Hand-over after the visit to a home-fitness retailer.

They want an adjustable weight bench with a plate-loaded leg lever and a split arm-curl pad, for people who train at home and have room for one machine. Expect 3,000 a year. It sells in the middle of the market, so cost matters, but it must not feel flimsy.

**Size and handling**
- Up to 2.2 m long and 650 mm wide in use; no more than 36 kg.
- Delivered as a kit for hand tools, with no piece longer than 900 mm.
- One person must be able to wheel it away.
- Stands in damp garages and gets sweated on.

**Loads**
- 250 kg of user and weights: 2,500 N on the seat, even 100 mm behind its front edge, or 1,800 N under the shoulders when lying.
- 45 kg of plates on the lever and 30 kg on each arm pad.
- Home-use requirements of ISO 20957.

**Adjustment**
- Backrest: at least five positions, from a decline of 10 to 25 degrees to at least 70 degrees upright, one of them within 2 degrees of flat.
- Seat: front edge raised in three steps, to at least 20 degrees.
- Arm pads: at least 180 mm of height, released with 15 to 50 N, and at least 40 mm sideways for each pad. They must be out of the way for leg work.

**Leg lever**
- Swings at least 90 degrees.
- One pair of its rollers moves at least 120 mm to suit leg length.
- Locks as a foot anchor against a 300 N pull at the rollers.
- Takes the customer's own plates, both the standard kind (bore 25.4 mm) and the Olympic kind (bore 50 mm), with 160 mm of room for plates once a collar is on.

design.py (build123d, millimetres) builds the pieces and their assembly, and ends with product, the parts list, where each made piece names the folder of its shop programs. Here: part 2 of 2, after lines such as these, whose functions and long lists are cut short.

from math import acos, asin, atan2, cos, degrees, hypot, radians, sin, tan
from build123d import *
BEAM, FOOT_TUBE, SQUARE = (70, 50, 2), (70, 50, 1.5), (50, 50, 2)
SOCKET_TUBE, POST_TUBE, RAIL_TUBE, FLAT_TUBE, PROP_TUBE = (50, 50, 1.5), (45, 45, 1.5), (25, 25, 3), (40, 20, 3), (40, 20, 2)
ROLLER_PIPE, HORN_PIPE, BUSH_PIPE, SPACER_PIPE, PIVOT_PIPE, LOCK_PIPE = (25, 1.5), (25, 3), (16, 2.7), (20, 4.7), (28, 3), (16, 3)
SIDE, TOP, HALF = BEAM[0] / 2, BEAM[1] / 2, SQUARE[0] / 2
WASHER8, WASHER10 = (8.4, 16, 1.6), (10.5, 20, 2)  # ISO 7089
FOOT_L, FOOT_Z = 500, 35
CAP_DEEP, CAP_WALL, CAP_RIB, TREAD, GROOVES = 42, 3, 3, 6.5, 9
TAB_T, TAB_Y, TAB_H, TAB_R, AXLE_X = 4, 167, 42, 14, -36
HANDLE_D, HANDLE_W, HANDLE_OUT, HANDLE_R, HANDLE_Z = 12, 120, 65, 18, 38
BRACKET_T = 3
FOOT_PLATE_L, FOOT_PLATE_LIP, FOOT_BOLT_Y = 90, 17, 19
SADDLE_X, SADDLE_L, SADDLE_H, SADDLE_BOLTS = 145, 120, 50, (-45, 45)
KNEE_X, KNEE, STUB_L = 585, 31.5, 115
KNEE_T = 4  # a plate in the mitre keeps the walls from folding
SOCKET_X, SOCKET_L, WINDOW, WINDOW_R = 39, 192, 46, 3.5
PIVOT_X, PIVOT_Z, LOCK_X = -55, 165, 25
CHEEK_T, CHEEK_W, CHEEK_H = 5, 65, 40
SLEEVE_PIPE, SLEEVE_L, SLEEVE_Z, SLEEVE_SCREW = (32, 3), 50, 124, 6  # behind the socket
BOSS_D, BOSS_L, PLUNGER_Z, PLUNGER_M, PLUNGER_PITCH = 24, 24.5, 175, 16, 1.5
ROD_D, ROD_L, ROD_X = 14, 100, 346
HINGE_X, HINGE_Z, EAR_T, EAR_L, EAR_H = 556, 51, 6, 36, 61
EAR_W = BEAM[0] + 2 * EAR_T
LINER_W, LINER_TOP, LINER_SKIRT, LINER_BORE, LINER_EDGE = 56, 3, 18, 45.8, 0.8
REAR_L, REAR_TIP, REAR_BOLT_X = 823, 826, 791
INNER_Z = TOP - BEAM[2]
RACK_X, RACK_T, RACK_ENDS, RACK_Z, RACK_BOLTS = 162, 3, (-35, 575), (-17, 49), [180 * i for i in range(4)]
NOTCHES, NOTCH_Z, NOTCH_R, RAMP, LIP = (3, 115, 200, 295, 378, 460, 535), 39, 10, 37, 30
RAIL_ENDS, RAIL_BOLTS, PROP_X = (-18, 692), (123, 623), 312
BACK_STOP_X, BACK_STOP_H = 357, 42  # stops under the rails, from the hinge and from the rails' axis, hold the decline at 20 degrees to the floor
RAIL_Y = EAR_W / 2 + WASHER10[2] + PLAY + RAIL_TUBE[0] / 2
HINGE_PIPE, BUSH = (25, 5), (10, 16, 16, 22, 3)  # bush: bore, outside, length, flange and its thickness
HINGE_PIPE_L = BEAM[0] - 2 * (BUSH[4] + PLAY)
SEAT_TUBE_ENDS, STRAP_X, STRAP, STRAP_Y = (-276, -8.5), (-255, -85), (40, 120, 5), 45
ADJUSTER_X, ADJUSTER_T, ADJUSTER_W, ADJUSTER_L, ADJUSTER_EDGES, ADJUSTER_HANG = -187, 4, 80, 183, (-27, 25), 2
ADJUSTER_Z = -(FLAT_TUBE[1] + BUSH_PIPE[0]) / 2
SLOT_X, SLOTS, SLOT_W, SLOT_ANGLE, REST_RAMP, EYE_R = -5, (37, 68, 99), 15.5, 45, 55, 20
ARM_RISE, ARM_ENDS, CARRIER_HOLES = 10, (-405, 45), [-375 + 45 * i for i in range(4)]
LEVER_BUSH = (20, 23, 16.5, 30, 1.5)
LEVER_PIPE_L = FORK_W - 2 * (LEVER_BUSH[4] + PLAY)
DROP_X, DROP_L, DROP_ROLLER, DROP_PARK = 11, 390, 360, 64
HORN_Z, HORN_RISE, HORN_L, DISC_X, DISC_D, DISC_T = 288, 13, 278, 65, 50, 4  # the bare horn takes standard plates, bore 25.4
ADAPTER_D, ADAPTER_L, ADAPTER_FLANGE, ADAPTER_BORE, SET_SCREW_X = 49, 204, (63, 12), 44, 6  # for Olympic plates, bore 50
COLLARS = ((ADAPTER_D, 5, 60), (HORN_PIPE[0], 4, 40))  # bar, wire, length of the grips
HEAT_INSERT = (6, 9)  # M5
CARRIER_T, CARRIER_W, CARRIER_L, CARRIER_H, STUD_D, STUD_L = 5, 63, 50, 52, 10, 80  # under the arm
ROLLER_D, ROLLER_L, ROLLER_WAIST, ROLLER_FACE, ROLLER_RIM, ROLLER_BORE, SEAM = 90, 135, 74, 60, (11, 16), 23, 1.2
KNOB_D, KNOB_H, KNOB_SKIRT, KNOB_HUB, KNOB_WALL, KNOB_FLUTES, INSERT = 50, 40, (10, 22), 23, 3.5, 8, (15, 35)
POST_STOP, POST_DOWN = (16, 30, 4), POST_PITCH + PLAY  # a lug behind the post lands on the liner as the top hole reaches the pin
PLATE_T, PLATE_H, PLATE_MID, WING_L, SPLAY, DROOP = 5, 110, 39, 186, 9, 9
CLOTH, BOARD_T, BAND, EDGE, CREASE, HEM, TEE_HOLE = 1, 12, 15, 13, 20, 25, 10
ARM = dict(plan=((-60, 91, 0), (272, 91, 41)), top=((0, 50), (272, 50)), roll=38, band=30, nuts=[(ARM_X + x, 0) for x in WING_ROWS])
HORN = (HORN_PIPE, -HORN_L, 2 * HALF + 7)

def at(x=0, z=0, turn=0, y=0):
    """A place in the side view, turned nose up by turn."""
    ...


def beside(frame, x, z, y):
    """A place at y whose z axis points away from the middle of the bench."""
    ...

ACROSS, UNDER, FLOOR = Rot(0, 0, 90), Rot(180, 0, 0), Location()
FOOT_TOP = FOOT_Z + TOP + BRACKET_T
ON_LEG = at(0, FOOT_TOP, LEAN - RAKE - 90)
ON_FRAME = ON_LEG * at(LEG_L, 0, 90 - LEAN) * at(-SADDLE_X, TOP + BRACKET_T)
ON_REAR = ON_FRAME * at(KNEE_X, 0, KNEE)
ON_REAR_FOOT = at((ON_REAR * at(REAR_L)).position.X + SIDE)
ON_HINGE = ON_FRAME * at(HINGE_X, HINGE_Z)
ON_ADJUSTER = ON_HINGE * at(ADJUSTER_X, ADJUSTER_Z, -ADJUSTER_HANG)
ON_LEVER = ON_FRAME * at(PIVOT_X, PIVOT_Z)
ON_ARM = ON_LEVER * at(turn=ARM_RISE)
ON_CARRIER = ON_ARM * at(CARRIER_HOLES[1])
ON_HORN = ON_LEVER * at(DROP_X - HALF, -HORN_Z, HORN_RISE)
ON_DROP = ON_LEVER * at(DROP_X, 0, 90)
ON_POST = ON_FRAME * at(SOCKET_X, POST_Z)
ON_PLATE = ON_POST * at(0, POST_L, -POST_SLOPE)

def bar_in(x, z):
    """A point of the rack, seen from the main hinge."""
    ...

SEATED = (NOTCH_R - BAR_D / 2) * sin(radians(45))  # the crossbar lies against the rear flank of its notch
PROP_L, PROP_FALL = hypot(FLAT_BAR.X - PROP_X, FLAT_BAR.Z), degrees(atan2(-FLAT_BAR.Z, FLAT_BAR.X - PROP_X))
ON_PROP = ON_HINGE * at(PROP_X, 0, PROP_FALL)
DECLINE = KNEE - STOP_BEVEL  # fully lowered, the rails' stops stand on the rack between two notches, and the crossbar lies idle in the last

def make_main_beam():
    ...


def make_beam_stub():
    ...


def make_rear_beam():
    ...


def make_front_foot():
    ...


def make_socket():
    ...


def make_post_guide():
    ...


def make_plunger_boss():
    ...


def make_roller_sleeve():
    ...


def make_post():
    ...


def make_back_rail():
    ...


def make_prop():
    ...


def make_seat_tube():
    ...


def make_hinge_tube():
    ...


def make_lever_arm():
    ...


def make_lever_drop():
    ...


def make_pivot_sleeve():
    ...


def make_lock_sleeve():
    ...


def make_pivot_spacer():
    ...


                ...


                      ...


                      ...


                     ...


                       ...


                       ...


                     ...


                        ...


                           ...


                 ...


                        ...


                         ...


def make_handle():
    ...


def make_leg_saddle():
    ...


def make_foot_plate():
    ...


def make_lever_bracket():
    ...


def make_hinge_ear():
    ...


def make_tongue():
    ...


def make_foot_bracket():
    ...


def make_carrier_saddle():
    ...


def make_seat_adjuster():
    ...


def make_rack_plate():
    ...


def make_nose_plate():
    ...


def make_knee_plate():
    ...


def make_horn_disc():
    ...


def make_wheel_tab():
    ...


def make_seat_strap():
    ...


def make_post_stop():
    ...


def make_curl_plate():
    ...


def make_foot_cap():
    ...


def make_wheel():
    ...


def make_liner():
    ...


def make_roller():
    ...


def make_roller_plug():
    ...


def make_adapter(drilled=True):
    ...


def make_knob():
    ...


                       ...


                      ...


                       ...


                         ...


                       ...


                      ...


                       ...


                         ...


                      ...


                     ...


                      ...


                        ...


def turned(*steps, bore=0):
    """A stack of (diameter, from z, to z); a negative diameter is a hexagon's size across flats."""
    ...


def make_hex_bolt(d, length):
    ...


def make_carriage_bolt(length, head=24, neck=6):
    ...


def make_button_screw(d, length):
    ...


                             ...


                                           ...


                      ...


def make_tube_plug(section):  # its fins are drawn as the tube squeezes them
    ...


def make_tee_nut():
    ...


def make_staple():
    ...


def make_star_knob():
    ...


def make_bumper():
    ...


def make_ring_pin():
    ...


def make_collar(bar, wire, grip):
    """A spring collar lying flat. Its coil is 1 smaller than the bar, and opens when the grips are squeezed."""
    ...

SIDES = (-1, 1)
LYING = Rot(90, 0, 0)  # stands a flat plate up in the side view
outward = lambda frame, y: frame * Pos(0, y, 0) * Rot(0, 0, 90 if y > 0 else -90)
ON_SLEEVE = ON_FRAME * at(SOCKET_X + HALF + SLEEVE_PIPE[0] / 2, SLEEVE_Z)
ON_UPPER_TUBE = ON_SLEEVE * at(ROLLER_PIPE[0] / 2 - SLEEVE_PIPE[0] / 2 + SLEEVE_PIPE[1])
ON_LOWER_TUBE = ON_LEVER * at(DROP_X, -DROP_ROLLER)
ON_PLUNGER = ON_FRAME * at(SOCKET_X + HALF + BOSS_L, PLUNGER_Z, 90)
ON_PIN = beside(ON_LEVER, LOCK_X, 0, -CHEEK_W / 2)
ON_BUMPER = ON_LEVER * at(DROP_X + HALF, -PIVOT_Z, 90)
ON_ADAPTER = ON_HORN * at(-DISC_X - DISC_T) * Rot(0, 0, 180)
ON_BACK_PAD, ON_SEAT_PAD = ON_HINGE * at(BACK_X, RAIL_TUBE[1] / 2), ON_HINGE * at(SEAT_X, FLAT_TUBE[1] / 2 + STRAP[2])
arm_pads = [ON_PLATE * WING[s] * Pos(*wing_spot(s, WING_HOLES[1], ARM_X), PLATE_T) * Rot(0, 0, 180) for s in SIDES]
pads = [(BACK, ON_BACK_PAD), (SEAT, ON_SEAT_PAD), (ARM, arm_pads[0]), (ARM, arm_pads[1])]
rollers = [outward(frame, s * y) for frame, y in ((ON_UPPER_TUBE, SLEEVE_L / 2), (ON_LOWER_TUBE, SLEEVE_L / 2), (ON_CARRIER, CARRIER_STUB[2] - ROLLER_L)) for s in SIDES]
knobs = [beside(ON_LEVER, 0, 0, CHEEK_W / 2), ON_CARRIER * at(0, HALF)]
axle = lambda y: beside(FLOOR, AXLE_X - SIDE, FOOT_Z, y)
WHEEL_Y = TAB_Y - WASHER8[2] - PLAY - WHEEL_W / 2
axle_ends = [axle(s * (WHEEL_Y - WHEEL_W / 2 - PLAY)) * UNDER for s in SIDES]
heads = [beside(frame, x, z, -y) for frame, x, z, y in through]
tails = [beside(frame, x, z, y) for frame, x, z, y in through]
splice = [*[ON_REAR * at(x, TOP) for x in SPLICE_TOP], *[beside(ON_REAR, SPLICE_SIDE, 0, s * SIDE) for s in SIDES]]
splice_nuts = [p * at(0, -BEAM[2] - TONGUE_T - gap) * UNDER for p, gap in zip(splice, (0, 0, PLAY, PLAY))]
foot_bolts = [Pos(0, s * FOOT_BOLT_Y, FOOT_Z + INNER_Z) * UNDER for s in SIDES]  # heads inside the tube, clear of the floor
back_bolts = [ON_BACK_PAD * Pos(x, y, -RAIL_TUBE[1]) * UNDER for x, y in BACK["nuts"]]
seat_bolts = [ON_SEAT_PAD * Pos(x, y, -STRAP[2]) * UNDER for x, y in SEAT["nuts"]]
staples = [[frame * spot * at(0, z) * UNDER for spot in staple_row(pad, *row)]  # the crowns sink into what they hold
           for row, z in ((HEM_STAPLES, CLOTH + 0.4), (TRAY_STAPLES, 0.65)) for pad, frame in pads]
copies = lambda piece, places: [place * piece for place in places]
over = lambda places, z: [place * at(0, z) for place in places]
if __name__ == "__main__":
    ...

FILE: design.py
    assembly = Compound(children=[
        ON_FRAME * make_main_beam(),  # Main beam-1
        ON_FRAME * at(turn=-90) * ACROSS * make_nose_plate(),  # Nose plate-1
        ON_FRAME * at(KNEE_X, 0, 90 + KNEE / 2) * at(0, -KNEE_T / 2) * ACROSS * make_knee_plate(),  # Knee plate-1
        ON_REAR * make_beam_stub(),  # Beam stub-1
        ON_FRAME * at(SOCKET_X, TOP, -90) * make_socket(),  # Socket-1
        ON_FRAME * at(SOCKET_X - HALF, PIVOT_Z, -90) * make_lever_bracket(),  # Lever bracket-1
        ON_SLEEVE * at(turn=90) * ACROSS * make_roller_sleeve(),  # Roller sleeve-1
        ON_FRAME * at(SOCKET_X + HALF, PLUNGER_Z) * make_plunger_boss(),  # Plunger boss-1
        ON_FRAME * at(ROD_X, TOP + ROD_D / 2) * ACROSS * make_seat_rod(),  # Seat rod-1
        *copies(make_hinge_ear(), [ON_HINGE * Pos(0, y) * LYING for y in (-SIDE, SIDE + EAR_T)]),  # Hinge ear
        ON_FRAME * at(SOCKET_X, TOP, -90) * make_post_guide(),  # Post guide-1
        ON_FRAME * at(SOCKET_X, TOP + SOCKET_L) * make_liner(),  # Liner-1
        ON_PLUNGER * turned((PLUNGER_M, -26, 0), (-19, 0, 8), bore=10.06),  # Pull pin body-1
        ON_PLUNGER * turned((10, -34, 8.3), (19, 8.3, 22), (31, 22, 37.3)),  # Pull pin-1
        ON_LEG * make_leg(),  # Leg-1
        ON_FRAME * at(SADDLE_X, -TOP - BRACKET_T) * make_leg_saddle(),  # Leg saddle-1
        at(0, FOOT_TOP) * ACROSS * UNDER * make_foot_plate(),  # Foot plate-1
        at(0, FOOT_Z) * ACROSS * make_front_foot(),  # Front foot-1
        *copies(make_wheel_tab(), [Pos(-SIDE, y, FOOT_Z) * LYING for y in (-TAB_Y, TAB_Y + TAB_T)]),  # Wheel tab
        *copies(make_axle_sleeve(), [axle(s * (TAB_Y - WASHER8[2])) * at(turn=90) for s in SIDES]),  # Axle sleeve
        *copies(make_wheel(), [axle(s * WHEEL_Y) for s in SIDES]),  # Wheel
        *copies(make_button_screw(8, 40), [axle(s * (TAB_Y + TAB_T)) for s in SIDES]),  # Axle screw
        *copies(make_lock_nut(8), over(axle_ends, WASHER8[2])),  # Axle nut
        *copies(make_foot_cap(), [outward(f, s * (FOOT_L / 2 - CAP_DEEP)) for f in (FLOOR, ON_REAR_FOOT) for s in SIDES]),  # Foot cap
        ON_REAR * make_rear_beam(),  # Rear beam-1
        ON_REAR * at(0, INNER_Z) * UNDER * make_tongue(),  # Tongue-1
        ON_REAR_FOOT * at(0, FOOT_Z) * ACROSS * make_rear_foot(),  # Rear foot-1
        ON_REAR * at(REAR_BOLT_X, -INNER_Z) * make_foot_bracket(),  # Foot bracket-1
        ON_REAR * at(REAR_BOLT_X) * ACROSS * make_bracket_spacer(),  # Bracket spacer-1
        ON_REAR_FOOT * at(SIDE, HANDLE_Z) * make_handle(),  # Handle-1
        *copies(make_rack_plate(), [ON_REAR * Pos(RACK_X, y) * LYING for y in (-SIDE, SIDE + RACK_T)]),  # Rack plate
        *copies(make_back_rail(), [ON_HINGE * Pos(0, s * RAIL_Y) for s in SIDES]),  # Back rail
        *copies(make_back_stop(), [ON_HINGE * at(BACK_STOP_X, 0, 90, s * (RAIL_Y + (RAIL_TUBE[0] - FLAT_TUBE[0]) / 2)) for s in SIDES]),  # Back stop
        ON_PROP * make_prop(),  # Prop-1
        ON_PROP * ACROSS * make_prop_pivot(),  # Prop pivot-1
        ON_PROP * at(PROP_L) * ACROSS * make_prop_bar(),  # Prop bar-1
        ON_HINGE * make_seat_tube(),  # Seat tube-1
        ON_HINGE * ACROSS * make_hinge_tube(),  # Hinge tube-1
        ON_ADJUSTER * ACROSS * make_cross_tube(),  # Cross tube-1
        *copies(make_seat_strap(), [ON_HINGE * at(x, FLAT_TUBE[1] / 2) for x in STRAP_X]),  # Seat strap
        *copies(make_bush(*BUSH), [beside(ON_HINGE, 0, 0, s * HINGE_PIPE_L / 2) for s in SIDES]),  # Bush
        ON_ADJUSTER * at(0, -ADJUSTER_L) * make_seat_adjuster(),  # Seat adjuster-1
        ON_ARM * make_lever_arm(),  # Lever arm-1
        ON_DROP * make_lever_drop(),  # Lever drop-1
        ON_LEVER * ACROSS * make_pivot_sleeve(),  # Pivot sleeve-1
        ON_LEVER * at(LOCK_X) * ACROSS * make_lock_sleeve(),  # Lock sleeve-1
        *copies(make_bush(*LEVER_BUSH), [beside(ON_LEVER, 0, 0, s * LEVER_PIPE_L / 2) for s in SIDES]),  # Lever bush

        ON_LEVER * ACROSS * make_pivot_spacer(),  # Pivot spacer-1
        ON_HORN * make_horn(),  # Horn-1
        ON_HORN * at(-DISC_X, 0, -90) * make_horn_disc(),  # Horn disc-1
        ON_ADAPTER * make_adapter(),  # Adapter-1
        ON_ADAPTER * at(SET_SCREW_X, -HORN_PIPE[0] / 2 - 20) * UNDER * turned((5, -20, 0)),  # Set screw-1
        ON_ADAPTER * at(SET_SCREW_X, 0.3 - ADAPTER_FLANGE[0] / 2) * UNDER * turned((HEAT_INSERT[0], -HEAT_INSERT[1], 0), bore=5),  # Adapter insert-1
        ON_REAR_FOOT * Location((-160, 255), -54) * make_collar(*COLLARS[0]),  # Large collar-1
        ON_REAR_FOOT * Location((-62, 62), 118) * make_collar(*COLLARS[1]),  # Small collar-1
        ON_BUMPER * make_bumper(),  # Bumper-1
        ON_BUMPER * at(0, 6) * turned((4.2, -19, 0), (8, 0, 3.4)),  # Bumper screw-1
        ON_CARRIER * at(0, -HALF - CARRIER_T) * make_carrier_saddle(),  # Carrier saddle-1
        *copies(make_carrier_stub(), [ON_CARRIER * Rot(0, 0, s * 90) for s in SIDES]),  # Carrier stub
        ON_CARRIER * at(0, -HALF - CARRIER_T) * turned((STUD_D, 0, STUD_L)),  # Carrier stud-1
        *copies(make_knob(), knobs),  # Knob
        *copies(turned((-INSERT[0], 0, INSERT[1]), bore=10), knobs),  # Knob insert
        beside(ON_LEVER, 0, 0, -CHEEK_W / 2) * make_carriage_bolt(80),  # Pivot bolt-1
        ON_PIN * make_ring_pin(),  # Ring pin-1
        ON_PIN * Pos(0, -11.2, 5.5) * Torus(11.7, 0.8),  # Pin ring-1
        *copies(make_roller_tube(), [ON_UPPER_TUBE * ACROSS, ON_LOWER_TUBE * ACROSS]),  # Roller tube
        ON_UPPER_TUBE * at(ROLLER_PIPE[0] / 2 + 12, 0, 90) * make_button_screw(SLEEVE_SCREW, 12),  # Sleeve screw-1
        ON_SLEEVE * at(SLEEVE_PIPE[0] / 2, 0, 90) * turned((-11, 0, 5), bore=SLEEVE_SCREW),  # Sleeve nut-1
        *copies(make_roller(), rollers),  # Roller
        *copies(make_roller_plug(), [p * at(ROLLER_L, 0, 90) for p in rollers]),  # Roller plug
        ON_POST * at(turn=-90) * make_post(),  # Post-1
        ON_FRAME * at(SOCKET_X + POST_TUBE[0] / 2, TOP + SOCKET_L + LINER_TOP + POST_DOWN + POST_STOP[0] / 2, 90) * make_post_stop(),  # Post stop-1

        ON_PLATE * make_curl_plate(),  # Curl plate-1
        *copies(make_star_knob(), [p * Pos(x, y, -PLATE_T) * UNDER for p in arm_pads for x, y in ARM["nuts"]]),  # Pad knob
        ON_BACK_PAD * make_back_board(),  # Back board-1
        ON_BACK_PAD * make_back_foam(),  # Back foam-1
        ON_BACK_PAD * make_back_cover(),  # Back cover-1
        ON_BACK_PAD * make_back_backing(),  # Back backing-1
        ON_SEAT_PAD * make_seat_board(),  # Seat board-1
        ON_SEAT_PAD * make_seat_foam(),  # Seat foam-1
        ON_SEAT_PAD * make_seat_cover(),  # Seat cover-1
        ON_SEAT_PAD * make_seat_backing(),  # Seat backing-1
        *copies(make_arm_board(), arm_pads),  # Arm board
        *copies(make_arm_foam(), arm_pads),  # Arm foam
        *copies(make_arm_cover(), arm_pads),  # Arm cover
        *copies(make_arm_backing(), arm_pads),  # Arm backing
        *copies(make_tee_nut(), [frame * Pos(x, y, 2 * CLOTH + BOARD_T) for pad, frame in pads for x, y in pad["nuts"]]),  # Tee nut
        *copies(make_staple(), sum(staples, [])),  # Staple
        *copies(make_tube_plug(SQUARE), [ON_ARM * at(ARM_ENDS[0], 0, -90), ON_ARM * at(ARM_ENDS[1], 0, 90), ON_DROP * at(DROP_L, 0, 90)]),  # Lever plug
        *copies(make_tube_plug(RAIL_TUBE), [ON_HINGE * at(x, 0, turn, s * RAIL_Y) for s in SIDES for x, turn in zip(RAIL_ENDS, (-90, 90))]),  # Rail plug
        ON_HINGE * at(SEAT_TUBE_ENDS[0], 0, -90) * make_tube_plug(FLAT_TUBE),  # Seat plug-1
        ON_POST * UNDER * make_tube_plug(POST_TUBE),  # Post plug-1
        ON_HORN * at(HORN[2], 0, 90) * make_tube_plug(HORN_PIPE),  # Horn plug-1
        *copies(make_carriage_bolt(100), heads[:2]),  # Saddle bolt
        heads[2] * make_carriage_bolt(90, 40, 4),  # Rear foot bolt-1
        *copies(make_hex_bolt(10, 100), heads[3:7]),  # Rack bolt
        heads[7] * make_hex_bolt(10, 100),  # Adjuster bolt-1
        *copies(make_hex_bolt(10, 155), heads[8:]),  # Hinge bolt
        *copies(make_lock_nut(10), over(tails, WASHER10[2])),  # Lock nut
        *copies(make_washer(*WASHER10), tails + splice + foot_bolts + [beside(ON_HINGE, 0, 0, s * EAR_W / 2) for s in SIDES]),  # Washer
        *copies(make_hex_bolt(10, 20), over(splice, WASHER10[2])),  # Splice bolt
        *copies(make_hex_bolt(10, 20), over(foot_bolts, WASHER10[2])),  # Foot bolt
        *copies(turned((-17, 0, 8), bore=10), splice_nuts + [Pos(0, s * FOOT_BOLT_Y, FOOT_TOP) for s in SIDES]),  # Weld nut
        *copies(make_hex_bolt(8, 40), over(back_bolts, WASHER8[2])),  # Back bolt
        *copies(make_hex_bolt(8, 20), over(seat_bolts, WASHER8[2])),  # Seat bolt
        *copies(make_washer(*WASHER8), back_bolts + seat_bolts + [axle(s * TAB_Y) * UNDER for s in SIDES] + axle_ends),  # Small washer
    ])

    def many(name, first, last):
        return [f"{name}-{i}" for i in range(first, last + 1)]

    def one(*names):
        return [f"{name}-1" for name in names]

    def way(frame, axis):
        """A direction of a sub-assembly, as the bench stands."""
        return list((frame * Pos(*axis)).position - frame.position)

    def put(names, frame=FLOOR, axis=(0, 0, 1), travel=60):
        return {"put": [names] if isinstance(names, str) else names, "from": way(frame, axis), "travel": travel}

    def group(name, first, *steps):
        return {"group": name, "steps": [{"put": [first]}, *steps]}

    def joined(how, *pairs):
        return [[*(n if "-" in n else n + "-1" for n in pair.split("/")), how] for pair in pairs]

    def hinge(name, on, frame, sense, **more):
        return {"name": name, "type": "hinge", "on": on, "moves": name, "at": list(frame.position), "axis": [0, sense, 0], **more}

    def slide(name, frame, **more):
        return {"name": name, "type": "slide", "on": "frame", "moves": name, "at": list(frame.position), "axis": way(frame, UP), **more}

    def made(names, material, finish, **more):
        return {n: {"folder": n.lower().replace(" ", "_"), "material": material, "finish": finish, **more} for n in names.split(", ")}

    def bought(name, material="mild steel", finish="zinc steel", **more):
        return {"bought": name, "material": material, "finish": finish, **more}

    def thread(male, d, start, end, pitch=None):
        return [{"male": male, "d": d, "pitch": pitch or {6: 1, 8: 1.25, 10: 1.5}[d], "from": start, "to": end}]

    def tip(d, length, threaded):
        return thread(True, d, [0, 0, -length], [0, 0, threaded - length])

    def propped(notch):
        """The backrest's angle with the crossbar in that notch."""
        bar = bar_in(notch + SEATED, NOTCH_Z - SEATED)
        reach = hypot(bar.X, bar.Z)
        return degrees(acos((PROP_X ** 2 + reach ** 2 - PROP_L ** 2) / (2 * PROP_X * reach)) + atan2(bar.Z, bar.X))

    def slotted(slot, out):
        """The angles of seat and adjuster with the rod in that slot, so far out from its closed end."""
        eye, rod = Vector(ADJUSTER_X, ADJUSTER_Z), Vector(ROD_X - HINGE_X, TOP + ROD_D / 2 - HINGE_Z)
        strut = Vector(SLOT_X, -slot) + Vector((SLOT_W - ROD_D) / 2 - out, 0).rotate(Axis.Z, SLOT_ANGLE)
        seat = degrees(acos((eye.length ** 2 + rod.length ** 2 - strut.length ** 2) / (2 * eye.length * rod.length))) + eye.get_signed_angle(rod)
        return {"seat": seat, "adjuster": (rod.rotate(Axis.Z, seat) - eye).get_signed_angle(strut) - ADJUSTER_HANG}

    UP, DOWN, FRONT, REAR, NEAR, FAR = (0, 0, 1), (0, 0, -1), (-1, 0, 0), (1, 0, 0), (0, -1, 0), (0, 1, 0)
    ENDS = ((1, NEAR), (2, FAR))
    STEEL, PAINT, BLACK = "mild steel S235", "#70747a paint", "black plastic"
    PADS = [("Back", 1), ("Seat", 1), ("Arm", 1), ("Arm", 2)]
    numbers = lambda name, counts: [many(name, sum(counts[:i]) + 1, sum(counts[:i + 1])) for i in range(len(counts))]
    tee_nuts, pad_staples = numbers("Tee nut", [len(pad["nuts"]) for pad, _ in pads]), numbers("Staple", [len(row) for row in staples])
    layers = [[f"{name} {layer}-{n}" for layer in ("board", "foam", "cover", "backing")] for name, n in PADS]
    upholstery = [sum(parts, []) for parts in zip(layers, tee_nuts, pad_staples[:4], pad_staples[4:])]
    rollers_on = lambda first: [step for i, side in ENDS for step in (put(f"Roller-{first + i}", axis=side, travel=150), put(f"Roller plug-{first + i}", axis=side))]
    nuts_on = lambda first, last: [put(many("Washer", first, last), axis=FAR), put(many("Lock nut", first, last), axis=FAR)]
    plug = lambda size: bought(f"tube end plug, flat head, for tube {size}", "polyethylene", BLACK)
    PULL_PIN, RING_PIN = "index plunger M16x1.5, pin 10, travel 8, no rest position", "detent pin 10 x 65 with ring, cold-drawn C45, zinc plated"

    product = {
        "name": "Adjustable weight bench",
        "yearly": 3000,
        "pieces": {
            **made("Main beam, Nose plate, Knee plate, Beam stub, Socket, Lever bracket, Roller sleeve, Seat rod, Hinge ear, Leg, Leg saddle, "
                   "Foot plate, Front foot, Wheel tab, Rear beam, Rear foot, Foot bracket, Bracket spacer, Handle, Rack plate, Prop, Prop pivot, "
                   "Prop bar, Hinge tube, Cross tube, Seat strap, Seat adjuster, Lever arm, Lever drop, Pivot sleeve, Lock sleeve, Horn, Horn disc, "
                   "Carrier saddle, Carrier stub, Roller tube, Post, Post stop, Curl plate", STEEL, PAINT),
            **made("Tongue, Back rail, Back stop, Seat tube", "structural steel S355", PAINT),
            **made("Plunger boss", STEEL, PAINT, threads=thread(False, PLUNGER_M, [0, 0, 0], [BOSS_L, 0, 0], PLUNGER_PITCH)),
            **made("Pivot spacer, Axle sleeve", STEEL, "zinc steel"),
            **made("Liner, Wheel", "PA6", BLACK),
            **made("Adapter, Knob", "PP", BLACK),
            **made("Post guide", "HDPE", BLACK),
            **made("Foot cap, Roller plug", "rubber", "black rubber"),
            **made("Roller, Back foam, Seat foam, Arm foam", "foam", "black foam"),
            **made("Back board, Seat board, Arm board", "plywood", "birch"),
            **made("Back backing, Seat backing, Arm backing", "ABS", "#26262a plastic"),
            **made("Back cover, Seat cover, Arm cover", "fabric", "#26262a plastic"),  # vinyl-coated cloth; sewn panels are drawn as one skin
            "Pull pin body": bought(PULL_PIN, threads=thread(True, PLUNGER_M, [0, 0, -1], [0, 0, -26], PLUNGER_PITCH)),
            "Pull pin": bought(PULL_PIN, "hardened steel", BLACK, grams=38),  # steel pin and plastic knob as one piece
            "Ring pin": bought(RING_PIN, "steel C45"),
            "Pin ring": bought(RING_PIN, "spring steel"),
            "Lever bush": bought("flanged plain bush 20 x 23 x 16.5, flange 30, plastic", "filled PA6 with solid lubricant", "dark grey plastic"),
            "Large collar": bought("spring collar for 50 mm Olympic sleeves, wire 5", "spring steel", grams=160),  # wire and plastic grips as one piece
            "Small collar": bought("spring collar for 25 mm bars, wire 4", "spring steel", grams=60),
            "Bush": bought("flanged sintered bush 10 x 16 x 16, flange 22 x 3", "sintered bronze", "bronze"),
            "Bumper": bought("rubber foot 25 x 16, screw hole 4.5", "rubber", "black rubber"),
            "Knob insert": bought("hexagon threaded insert M10 x 35", threads=thread(False, 10, [0, 0, 0], [0, 0, INSERT[1]])),
            "Pad knob": bought("star knob 40, M8x20 stud, DIN 6336", finish=BLACK, grams=30, threads=tip(8, 20, 20)),  # steel stud and plastic grip as one piece
            "Carrier stud": bought("stud M10 x 80, threaded 35 at one end, bare steel", finish="steel", threads=thread(True, STUD_D, [0, 0, STUD_L - 35], [0, 0, STUD_L])),
            "Sleeve nut": bought("hexagon weld nut M6, DIN 929, bare steel", finish="steel", threads=thread(False, SLEEVE_SCREW, [0, 0, 0], [0, 0, 5])),
            "Weld nut": bought("hexagon weld nut M10, DIN 929, bare steel", finish="steel", threads=thread(False, 10, [0, 0, 0], [0, 0, 8])),
            "Tee nut": bought("pronged tee nut M8, 11 high, steel", threads=thread(False, 8, [0, 0, -9.5], [0, 0, 1.5])),
            "Staple": bought("staple 80/10, crown 12.8 x leg 10, upholstery"),
            "Pivot bolt": bought("carriage bolt M10 x 80, DIN 603, class 8.8, zinc plated", threads=tip(10, 80, 26)),
            "Saddle bolt": bought("carriage bolt M10 x 100, DIN 603, class 8.8, zinc plated", threads=tip(10, 100, 26)),
            "Rear foot bolt": bought("square-neck bolt M10 x 90, large head 40, neck 4, class 8.8, zinc plated", threads=tip(10, 90, 26)),
            "Adjuster bolt": bought("hexagon bolt M10 x 100, plain shank, class 8.8, zinc plated", threads=tip(10, 100, 20)),
            "Hinge bolt": bought("hexagon bolt M10 x 155, plain shank, class 8.8, zinc plated", threads=tip(10, 155, 32)),
            "Lever plug": plug("50 x 50 x 2"), "Rail plug": plug("25 x 25 x 3"), "Seat plug": plug("40 x 20 x 3"),
            "Post plug": plug("45 x 45 x 1.5"), "Horn plug": plug("dia. 25 x 3"),
            **{name: {"bought": size} for name, size in {
                "Rack bolt": "ISO4017 M10x100", "Splice bolt": "ISO4017 M10x20", "Foot bolt": "ISO4017 M10x20",
                "Back bolt": "ISO4017 M8x40", "Seat bolt": "ISO4017 M8x20", "Axle screw": "ISO7380 M8x40", "Sleeve screw": "ISO7380 M6x12",
                "Set screw": "ISO4026 M5x20", "Adapter insert": "INSERT M5x9", "Bumper screw": "TAPPING 4.2x19", "Lock nut": "ISO7040 M10", "Axle nut": "ISO7040 M8",
                "Washer": "ISO7089 M10", "Small washer": "ISO7089 M8"}.items()},
        },
        "bodies": {
            "frame": one("Main beam"),
            "back": [*many("Back rail", 1, 2), *many("Back stop", 1, 2), *many("Rail plug", 1, 4), *upholstery[0], *many("Back bolt", 1, 4), *many("Small washer", 1, 4),
                     *many("Hinge bolt", 1, 2), *many("Washer", 9, 10), *many("Lock nut", 9, 10)],
            "prop": one("Prop", "Prop pivot", "Prop bar"),
            "seat": [*one("Seat tube", "Hinge tube", "Cross tube", "Seat plug"), *many("Seat strap", 1, 2), *many("Bush", 1, 2), *upholstery[1],
                     *many("Seat bolt", 1, 4), *many("Small washer", 5, 8)],
            "adjuster": ["Seat adjuster-1", "Adjuster bolt-1", "Washer-8", "Lock nut-8"],
            "lever": [*one("Lever arm", "Lever drop", "Pivot sleeve", "Lock sleeve", "Horn", "Horn disc", "Horn plug", "Adapter", "Adapter insert", "Set screw", "Bumper", "Bumper screw",
                           "Carrier saddle", "Carrier stud"), *many("Carrier stub", 1, 2), *many("Lever plug", 1, 3), *many("Lever bush", 1, 2), "Knob-2", "Knob insert-2",
                      *many("Roller", 5, 6), *many("Roller plug", 5, 6)],  # the roller carrier can be refitted by its knob in any of four holes
            "shin rollers": ["Roller tube-2", *many("Roller", 3, 4), *many("Roller plug", 3, 4)],
            "post": [*one("Post", "Post stop", "Curl plate", "Post plug"), *upholstery[2], *upholstery[3], *many("Pad knob", 1, 4)],  # each pad can be refitted in three pairs of holes
            "pull pin": one("Pull pin"),
            "ring pin": one("Ring pin", "Pin ring"),
            "near wheel": ["Wheel-1"],
            "far wheel": ["Wheel-2"],
        },
        "joins": [
            *joined("weld",  # MIG; the tongue and the stud by plug welds, the M10 nuts by projection welding
                    "Nose plate/Main beam", "Knee plate/Main beam", "Beam stub/Knee plate", "Socket/Main beam", "Seat rod/Main beam", "Hinge ear-1/Main beam", "Hinge ear-2/Main beam",
                    "Lever bracket/Socket", "Roller sleeve/Socket", "Sleeve nut/Roller sleeve", "Plunger boss/Socket", "Leg saddle/Leg", "Foot plate/Leg",
                    "Wheel tab-1/Front foot", "Wheel tab-2/Front foot", "Tongue/Rear beam", "Foot bracket/Rear foot", "Bracket spacer/Foot bracket", "Handle/Rear foot",
                    *[f"Weld nut-{i}/{'Tongue' if i < 5 else 'Foot plate'}" for i in range(1, 7)],
                    "Back stop-1/Back rail-1", "Back stop-2/Back rail-2",
                    "Prop pivot/Prop", "Prop bar/Prop", "Hinge tube/Seat tube", "Cross tube/Seat tube", "Seat strap-1/Seat tube", "Seat strap-2/Seat tube",
                    "Lever drop/Lever arm", "Pivot sleeve/Lever arm", "Lock sleeve/Lever arm", "Horn/Lever drop", "Horn disc/Horn", "Curl plate/Post", "Post stop/Post",
                    "Carrier stub-1/Carrier saddle", "Carrier stub-2/Carrier saddle", "Carrier stud/Carrier saddle"),
            *joined("snap", "Liner/Socket"),
            *joined("press", "Adapter insert/Adapter"),  # set in hot
            *joined("press", "Bush-1/Hinge tube", "Bush-2/Hinge tube", "Lever bush-1/Pivot sleeve", "Lever bush-2/Pivot sleeve",
                    "Seat plug/Seat tube", "Post plug/Post", "Horn plug/Horn", "Lever plug-1/Lever arm", "Lever plug-2/Lever arm", "Lever plug-3/Lever drop",
                    *[f"Rail plug-{i}/Back rail-{(i + 1) // 2}" for i in range(1, 5)],
                    *[f"Foot cap-{i}/{'Front' if i < 3 else 'Rear'} foot" for i in range(1, 5)],
                    *[f"{piece}-{i}/" + (f"Roller tube-{(i + 1) // 2}" if i < 5 else f"Carrier stub-{i - 4}") for piece in ("Roller", "Roller plug") for i in range(1, 7)],
                    *[f"{nut}/{layer[0]}" for layer, nuts in zip(layers, tee_nuts) for nut in nuts]),
            *joined("overmould", "Knob-1/Knob insert-1", "Knob-2/Knob insert-2"),
            *joined("glue", *[f"{layer[1]}/{layer[0]}" for layer in layers]),
        ],

        "joints": [
            hinge("back", "frame", ON_HINGE, -1, range=[-DECLINE, 84], holds_by=["Prop bar-1", "Rack plate-1"]),  # with the seat flat; it holds at six notches and at its lower stop only
            hinge("prop", "back", ON_PROP, -1, range=[-105, 52]),
            hinge("seat", "frame", ON_HINGE, 1, range=[0, 35], holds_by=["Seat adjuster-1", "Seat rod-1"]),  # the upright backrest leaves it the first slot, where the pads stand at a right angle
            hinge("adjuster", "seat", ON_ADJUSTER, -1, range=[-25, 60]),
            hinge("lever", "frame", ON_LEVER, 1, range=[0, 112], after={"ring pin": 80, "pull pin": 8, "post": 700}, holds_by="hand"),
            hinge("shin rollers", "lever", ON_LOWER_TUBE, 1),
            slide("ring pin", ON_PIN, range=[0, 80], comes_out=True),
            slide("pull pin", ON_PLUNGER, range=[0, 8]),
            slide("post", ON_POST, range=[-POST_DOWN, 700], after={"pull pin": 8}, comes_out=True, holds_by=["Pull pin-1", "Post-1"]),
            hinge("near wheel", "frame", axle(-WHEEL_Y), 1),
            hinge("far wheel", "frame", axle(WHEEL_Y), 1),
        ],
        "followers": [
            {"joint": "prop", "between": ["Prop bar-1", "Rack plate-1"], "toward": -1},  # by its weight; a hand lifts it out to lower the backrest
            {"joint": "adjuster", "between": ["Seat adjuster-1", "Seat rod-1"], "toward": -1},  # by its weight into the first slot, by hand into the other two and out
        ],
        "stops": [
            {"joint": "lever", "at": 0, "between": ["Bumper-1", "Nose plate-1"]},
            {"joint": "post", "at": -POST_DOWN, "between": ["Post stop-1", "Liner-1"]},
            {"joint": "seat", "at": 0, "between": ["Cross tube-1", "Main beam-1"]},
            {"joint": "back", "at": -DECLINE, "between": ["Back stop-1", "Rack plate-1"]},
        ],
        "order": [
            group("frame", "Main beam-1", put("Knee plate-1", ON_FRAME, REAR), put("Beam stub-1", ON_REAR, REAR), put("Nose plate-1", ON_FRAME, FRONT),
                  put(one("Socket", "Seat rod"), ON_FRAME), *[put(f"Hinge ear-{i}", axis=side) for i, side in ENDS], put("Lever bracket-1", ON_FRAME, FRONT),
                  put(one("Roller sleeve", "Plunger boss"), ON_FRAME, REAR), put("Sleeve nut-1", ON_FRAME, REAR)),
            group("leg", "Foot plate-1", put(many("Weld nut", 5, 6)), put("Leg-1"), put("Leg saddle-1", ON_FRAME)),
            group("front foot", "Front foot-1", put(many("Wheel tab", 1, 2), axis=FRONT),
                  *[step for i, side in ENDS for step in (
                      put(f"Foot cap-{i}", axis=side), put(f"Axle screw-{i}", axis=side), put(f"Small washer-{8 + i}", axle(side[1]), DOWN),
                      put(f"Axle sleeve-{i}", axle(side[1]), DOWN), put(f"Wheel-{i}", axle(side[1]), DOWN),
                      put(f"Small washer-{10 + i}", axle(side[1]), DOWN), put(f"Axle nut-{i}", axle(side[1]), DOWN))]),
            group("tongue", "Tongue-1", put(many("Weld nut", 1, 2), ON_REAR, DOWN), put(many("Weld nut", 3, 4), ON_REAR, DOWN)),
            group("rear beam", "Rear beam-1", put("@tongue", ON_REAR, FRONT, 100)),
            group("rear foot", "Rear foot-1", put("Foot bracket-1", axis=FRONT), put("Bracket spacer-1", ON_REAR), put("Handle-1", axis=REAR), *[put(f"Foot cap-{2 + i}", axis=side) for i, side in ENDS]),
            group("prop", "Prop-1", put("Prop pivot-1", ON_PROP, FRONT), put("Prop bar-1", ON_PROP, REAR)),
            *[group(f"back rail {i}", f"Back rail-{i}", put(f"Back stop-{i}", ON_HINGE, DOWN)) for i, _ in ENDS],
            group("seat", "Seat tube-1", put("Hinge tube-1", ON_FRAME, REAR), put("Cross tube-1", ON_FRAME, DOWN), put(many("Seat strap", 1, 2), ON_FRAME),
                  put("Seat plug-1", ON_FRAME, FRONT), *[put(f"Bush-{i}", axis=side) for i, side in ENDS]),
            group("lever", "Lever arm-1", put(one("Pivot sleeve", "Lock sleeve"), axis=NEAR), put("Lever drop-1", ON_FRAME, DOWN), put("Horn-1", ON_HORN, FRONT, 90),
                  put("Horn disc-1", ON_HORN, FRONT, HORN_L), put("Lever plug-1", ON_ARM, FRONT), put("Lever plug-2", ON_ARM, REAR),
                  put("Lever plug-3", ON_FRAME, DOWN), put("Horn plug-1", ON_HORN, REAR), put("Bumper-1", ON_BUMPER), put("Bumper screw-1", ON_BUMPER),
                  *[put(f"Lever bush-{i}", axis=side) for i, side in ENDS], put("Pivot spacer-1", axis=NEAR)),
            group("carrier", "Carrier saddle-1", put("Carrier stud-1", ON_CARRIER, DOWN, STUD_L), *[put(f"Carrier stub-{i}", axis=side) for i, side in ENDS], *rollers_on(4)),
            *[group(f"knob {i + 1}", f"Knob insert-{i + 1}", put(f"Knob-{i + 1}", place)) for i, place in enumerate(knobs)],
            group("adapter", "Adapter-1", put("Adapter insert-1", ON_HORN, DOWN)),
            group("post", "Post-1", put("Post stop-1", ON_FRAME, REAR), put("Curl plate-1", ON_PLATE), put("Post plug-1", ON_POST, DOWN)),
            *[group(f"pad {i + 1}", layer[0], put(tee_nuts[i], frame), put(layer[1], frame, FRONT if pad["roll"] else UP, 400), put(layer[2], frame, travel=100),
                    put(pad_staples[i], frame, DOWN), put(layer[3], frame, DOWN), put(pad_staples[4 + i], frame, DOWN))
              for i, (layer, (pad, frame)) in enumerate(zip(layers, pads))],
            {"put": ["@frame"]}, put("Post guide-1", ON_FRAME, travel=200), put("Liner-1", ON_FRAME), put("@leg", ON_FRAME, DOWN), put(many("Saddle bolt", 1, 2), axis=NEAR, travel=110), *nuts_on(1, 2),
            put("@front foot", axis=DOWN), put(many("Washer", 15, 16), axis=DOWN), put(many("Foot bolt", 1, 2), axis=DOWN, travel=80),
            put("@rear beam", ON_REAR, REAR, 110),
            *[step for i, place in enumerate(splice) for step in (put(f"Washer-{11 + i}", place), put(f"Splice bolt-{1 + i}", place))],

            put("@rear foot", ON_REAR, REAR, 110), put("Rear foot bolt-1", axis=NEAR, travel=100), *nuts_on(3, 3),
            *[put(f"Rack plate-{i}", axis=side) for i, side in ENDS], put(many("Rack bolt", 1, 4), axis=NEAR, travel=110), *nuts_on(4, 7),
            put("Roller tube-1", axis=NEAR, travel=200), put("Sleeve screw-1", ON_FRAME, REAR),
            put("@seat", ON_FRAME), {"put": ["Seat adjuster-1"], "path": [way(ON_ADJUSTER, (20, 0, 0)), way(ON_ADJUSTER, (0, 0, -100))]}, put("Adjuster bolt-1", axis=NEAR, travel=110), *nuts_on(8, 8),
            put("@prop", ON_REAR, (-0.7, 0, 0.7), 60),
            *[step for i, side in ENDS for step in (put(f"Washer-{16 + i}", axis=side), put(f"@back rail {i}", axis=side))],
            put(["Rail plug-1", "Rail plug-3"], ON_FRAME, FRONT, 20), put(["Rail plug-2", "Rail plug-4"], ON_FRAME, REAR),
            put(many("Hinge bolt", 1, 2), axis=NEAR, travel=170), *nuts_on(9, 10),
            put("@lever", ON_FRAME, FRONT, 120), put("Pivot bolt-1", axis=NEAR, travel=90), put("@knob 1", axis=FAR),
            put(one("Ring pin", "Pin ring"), axis=NEAR, travel=90), put("@carrier", ON_CARRIER, DOWN, 90), put("@knob 2", ON_CARRIER),
            put("Roller tube-2", axis=NEAR, travel=200), *rollers_on(2), put("@adapter", ON_HORN, FRONT, HORN_L), put("Set screw-1", ON_HORN, DOWN),
            put("@post", ON_POST, travel=300), put(one("Pull pin body", "Pull pin"), ON_PLUNGER), *rollers_on(0),
            put("@pad 1", ON_FRAME), put("@pad 2", ON_FRAME), put(many("Small washer", 1, 8), ON_FRAME, DOWN, 10),
            put(many("Back bolt", 1, 4) + many("Seat bolt", 1, 4), ON_FRAME, DOWN, 45),
            *[step for i, frame in enumerate(arm_pads) for step in (put(f"@pad {3 + i}", frame), put(many("Pad knob", 2 * i + 1, 2 * i + 2), frame, DOWN, 25))],
            put(one("Large collar", "Small collar"), axis=FAR),
        ],
        "show": [
            {"move": {"back": propped(NOTCHES[1])}, "seconds": 1.5},
            {"move": {"pull pin": 8, "ring pin": 80}, "seconds": 0.5},
            {"move": {"post": 110}, "seconds": 0.7},
            {"move": {"pull pin": 0}, "seconds": 0.2},
            {"move": {"lever": 60}, "seconds": 1},
            {"move": {"lever": 0}, "seconds": 1},
            {"move": {"seat": slotted(SLOTS[1], 30)["seat"]}, "seconds": 0.7},
            *[{"move": slotted(SLOTS[1], out), "seconds": 0.15, "steady": True} for out in (20, 10, 0)],
        ],
        "carries": [{"on": ["Seat cover-1"], "newtons": 2500}, {"on": ["Back cover-1"], "newtons": 1800}],  # 250 kg sitting, or the back's share of it lying
        "seat": "Seat cover-1",
        "beside": one("Large collar", "Small collar"),
        "spec": {"size": [1900, 580, 890], "grams": 36000,
                 "loads": [{"on": "Adapter-1", "newtons": 450}, {"on": "Arm cover-1", "newtons": 300}, {"on": "Arm cover-2", "newtons": 300}]},
    }
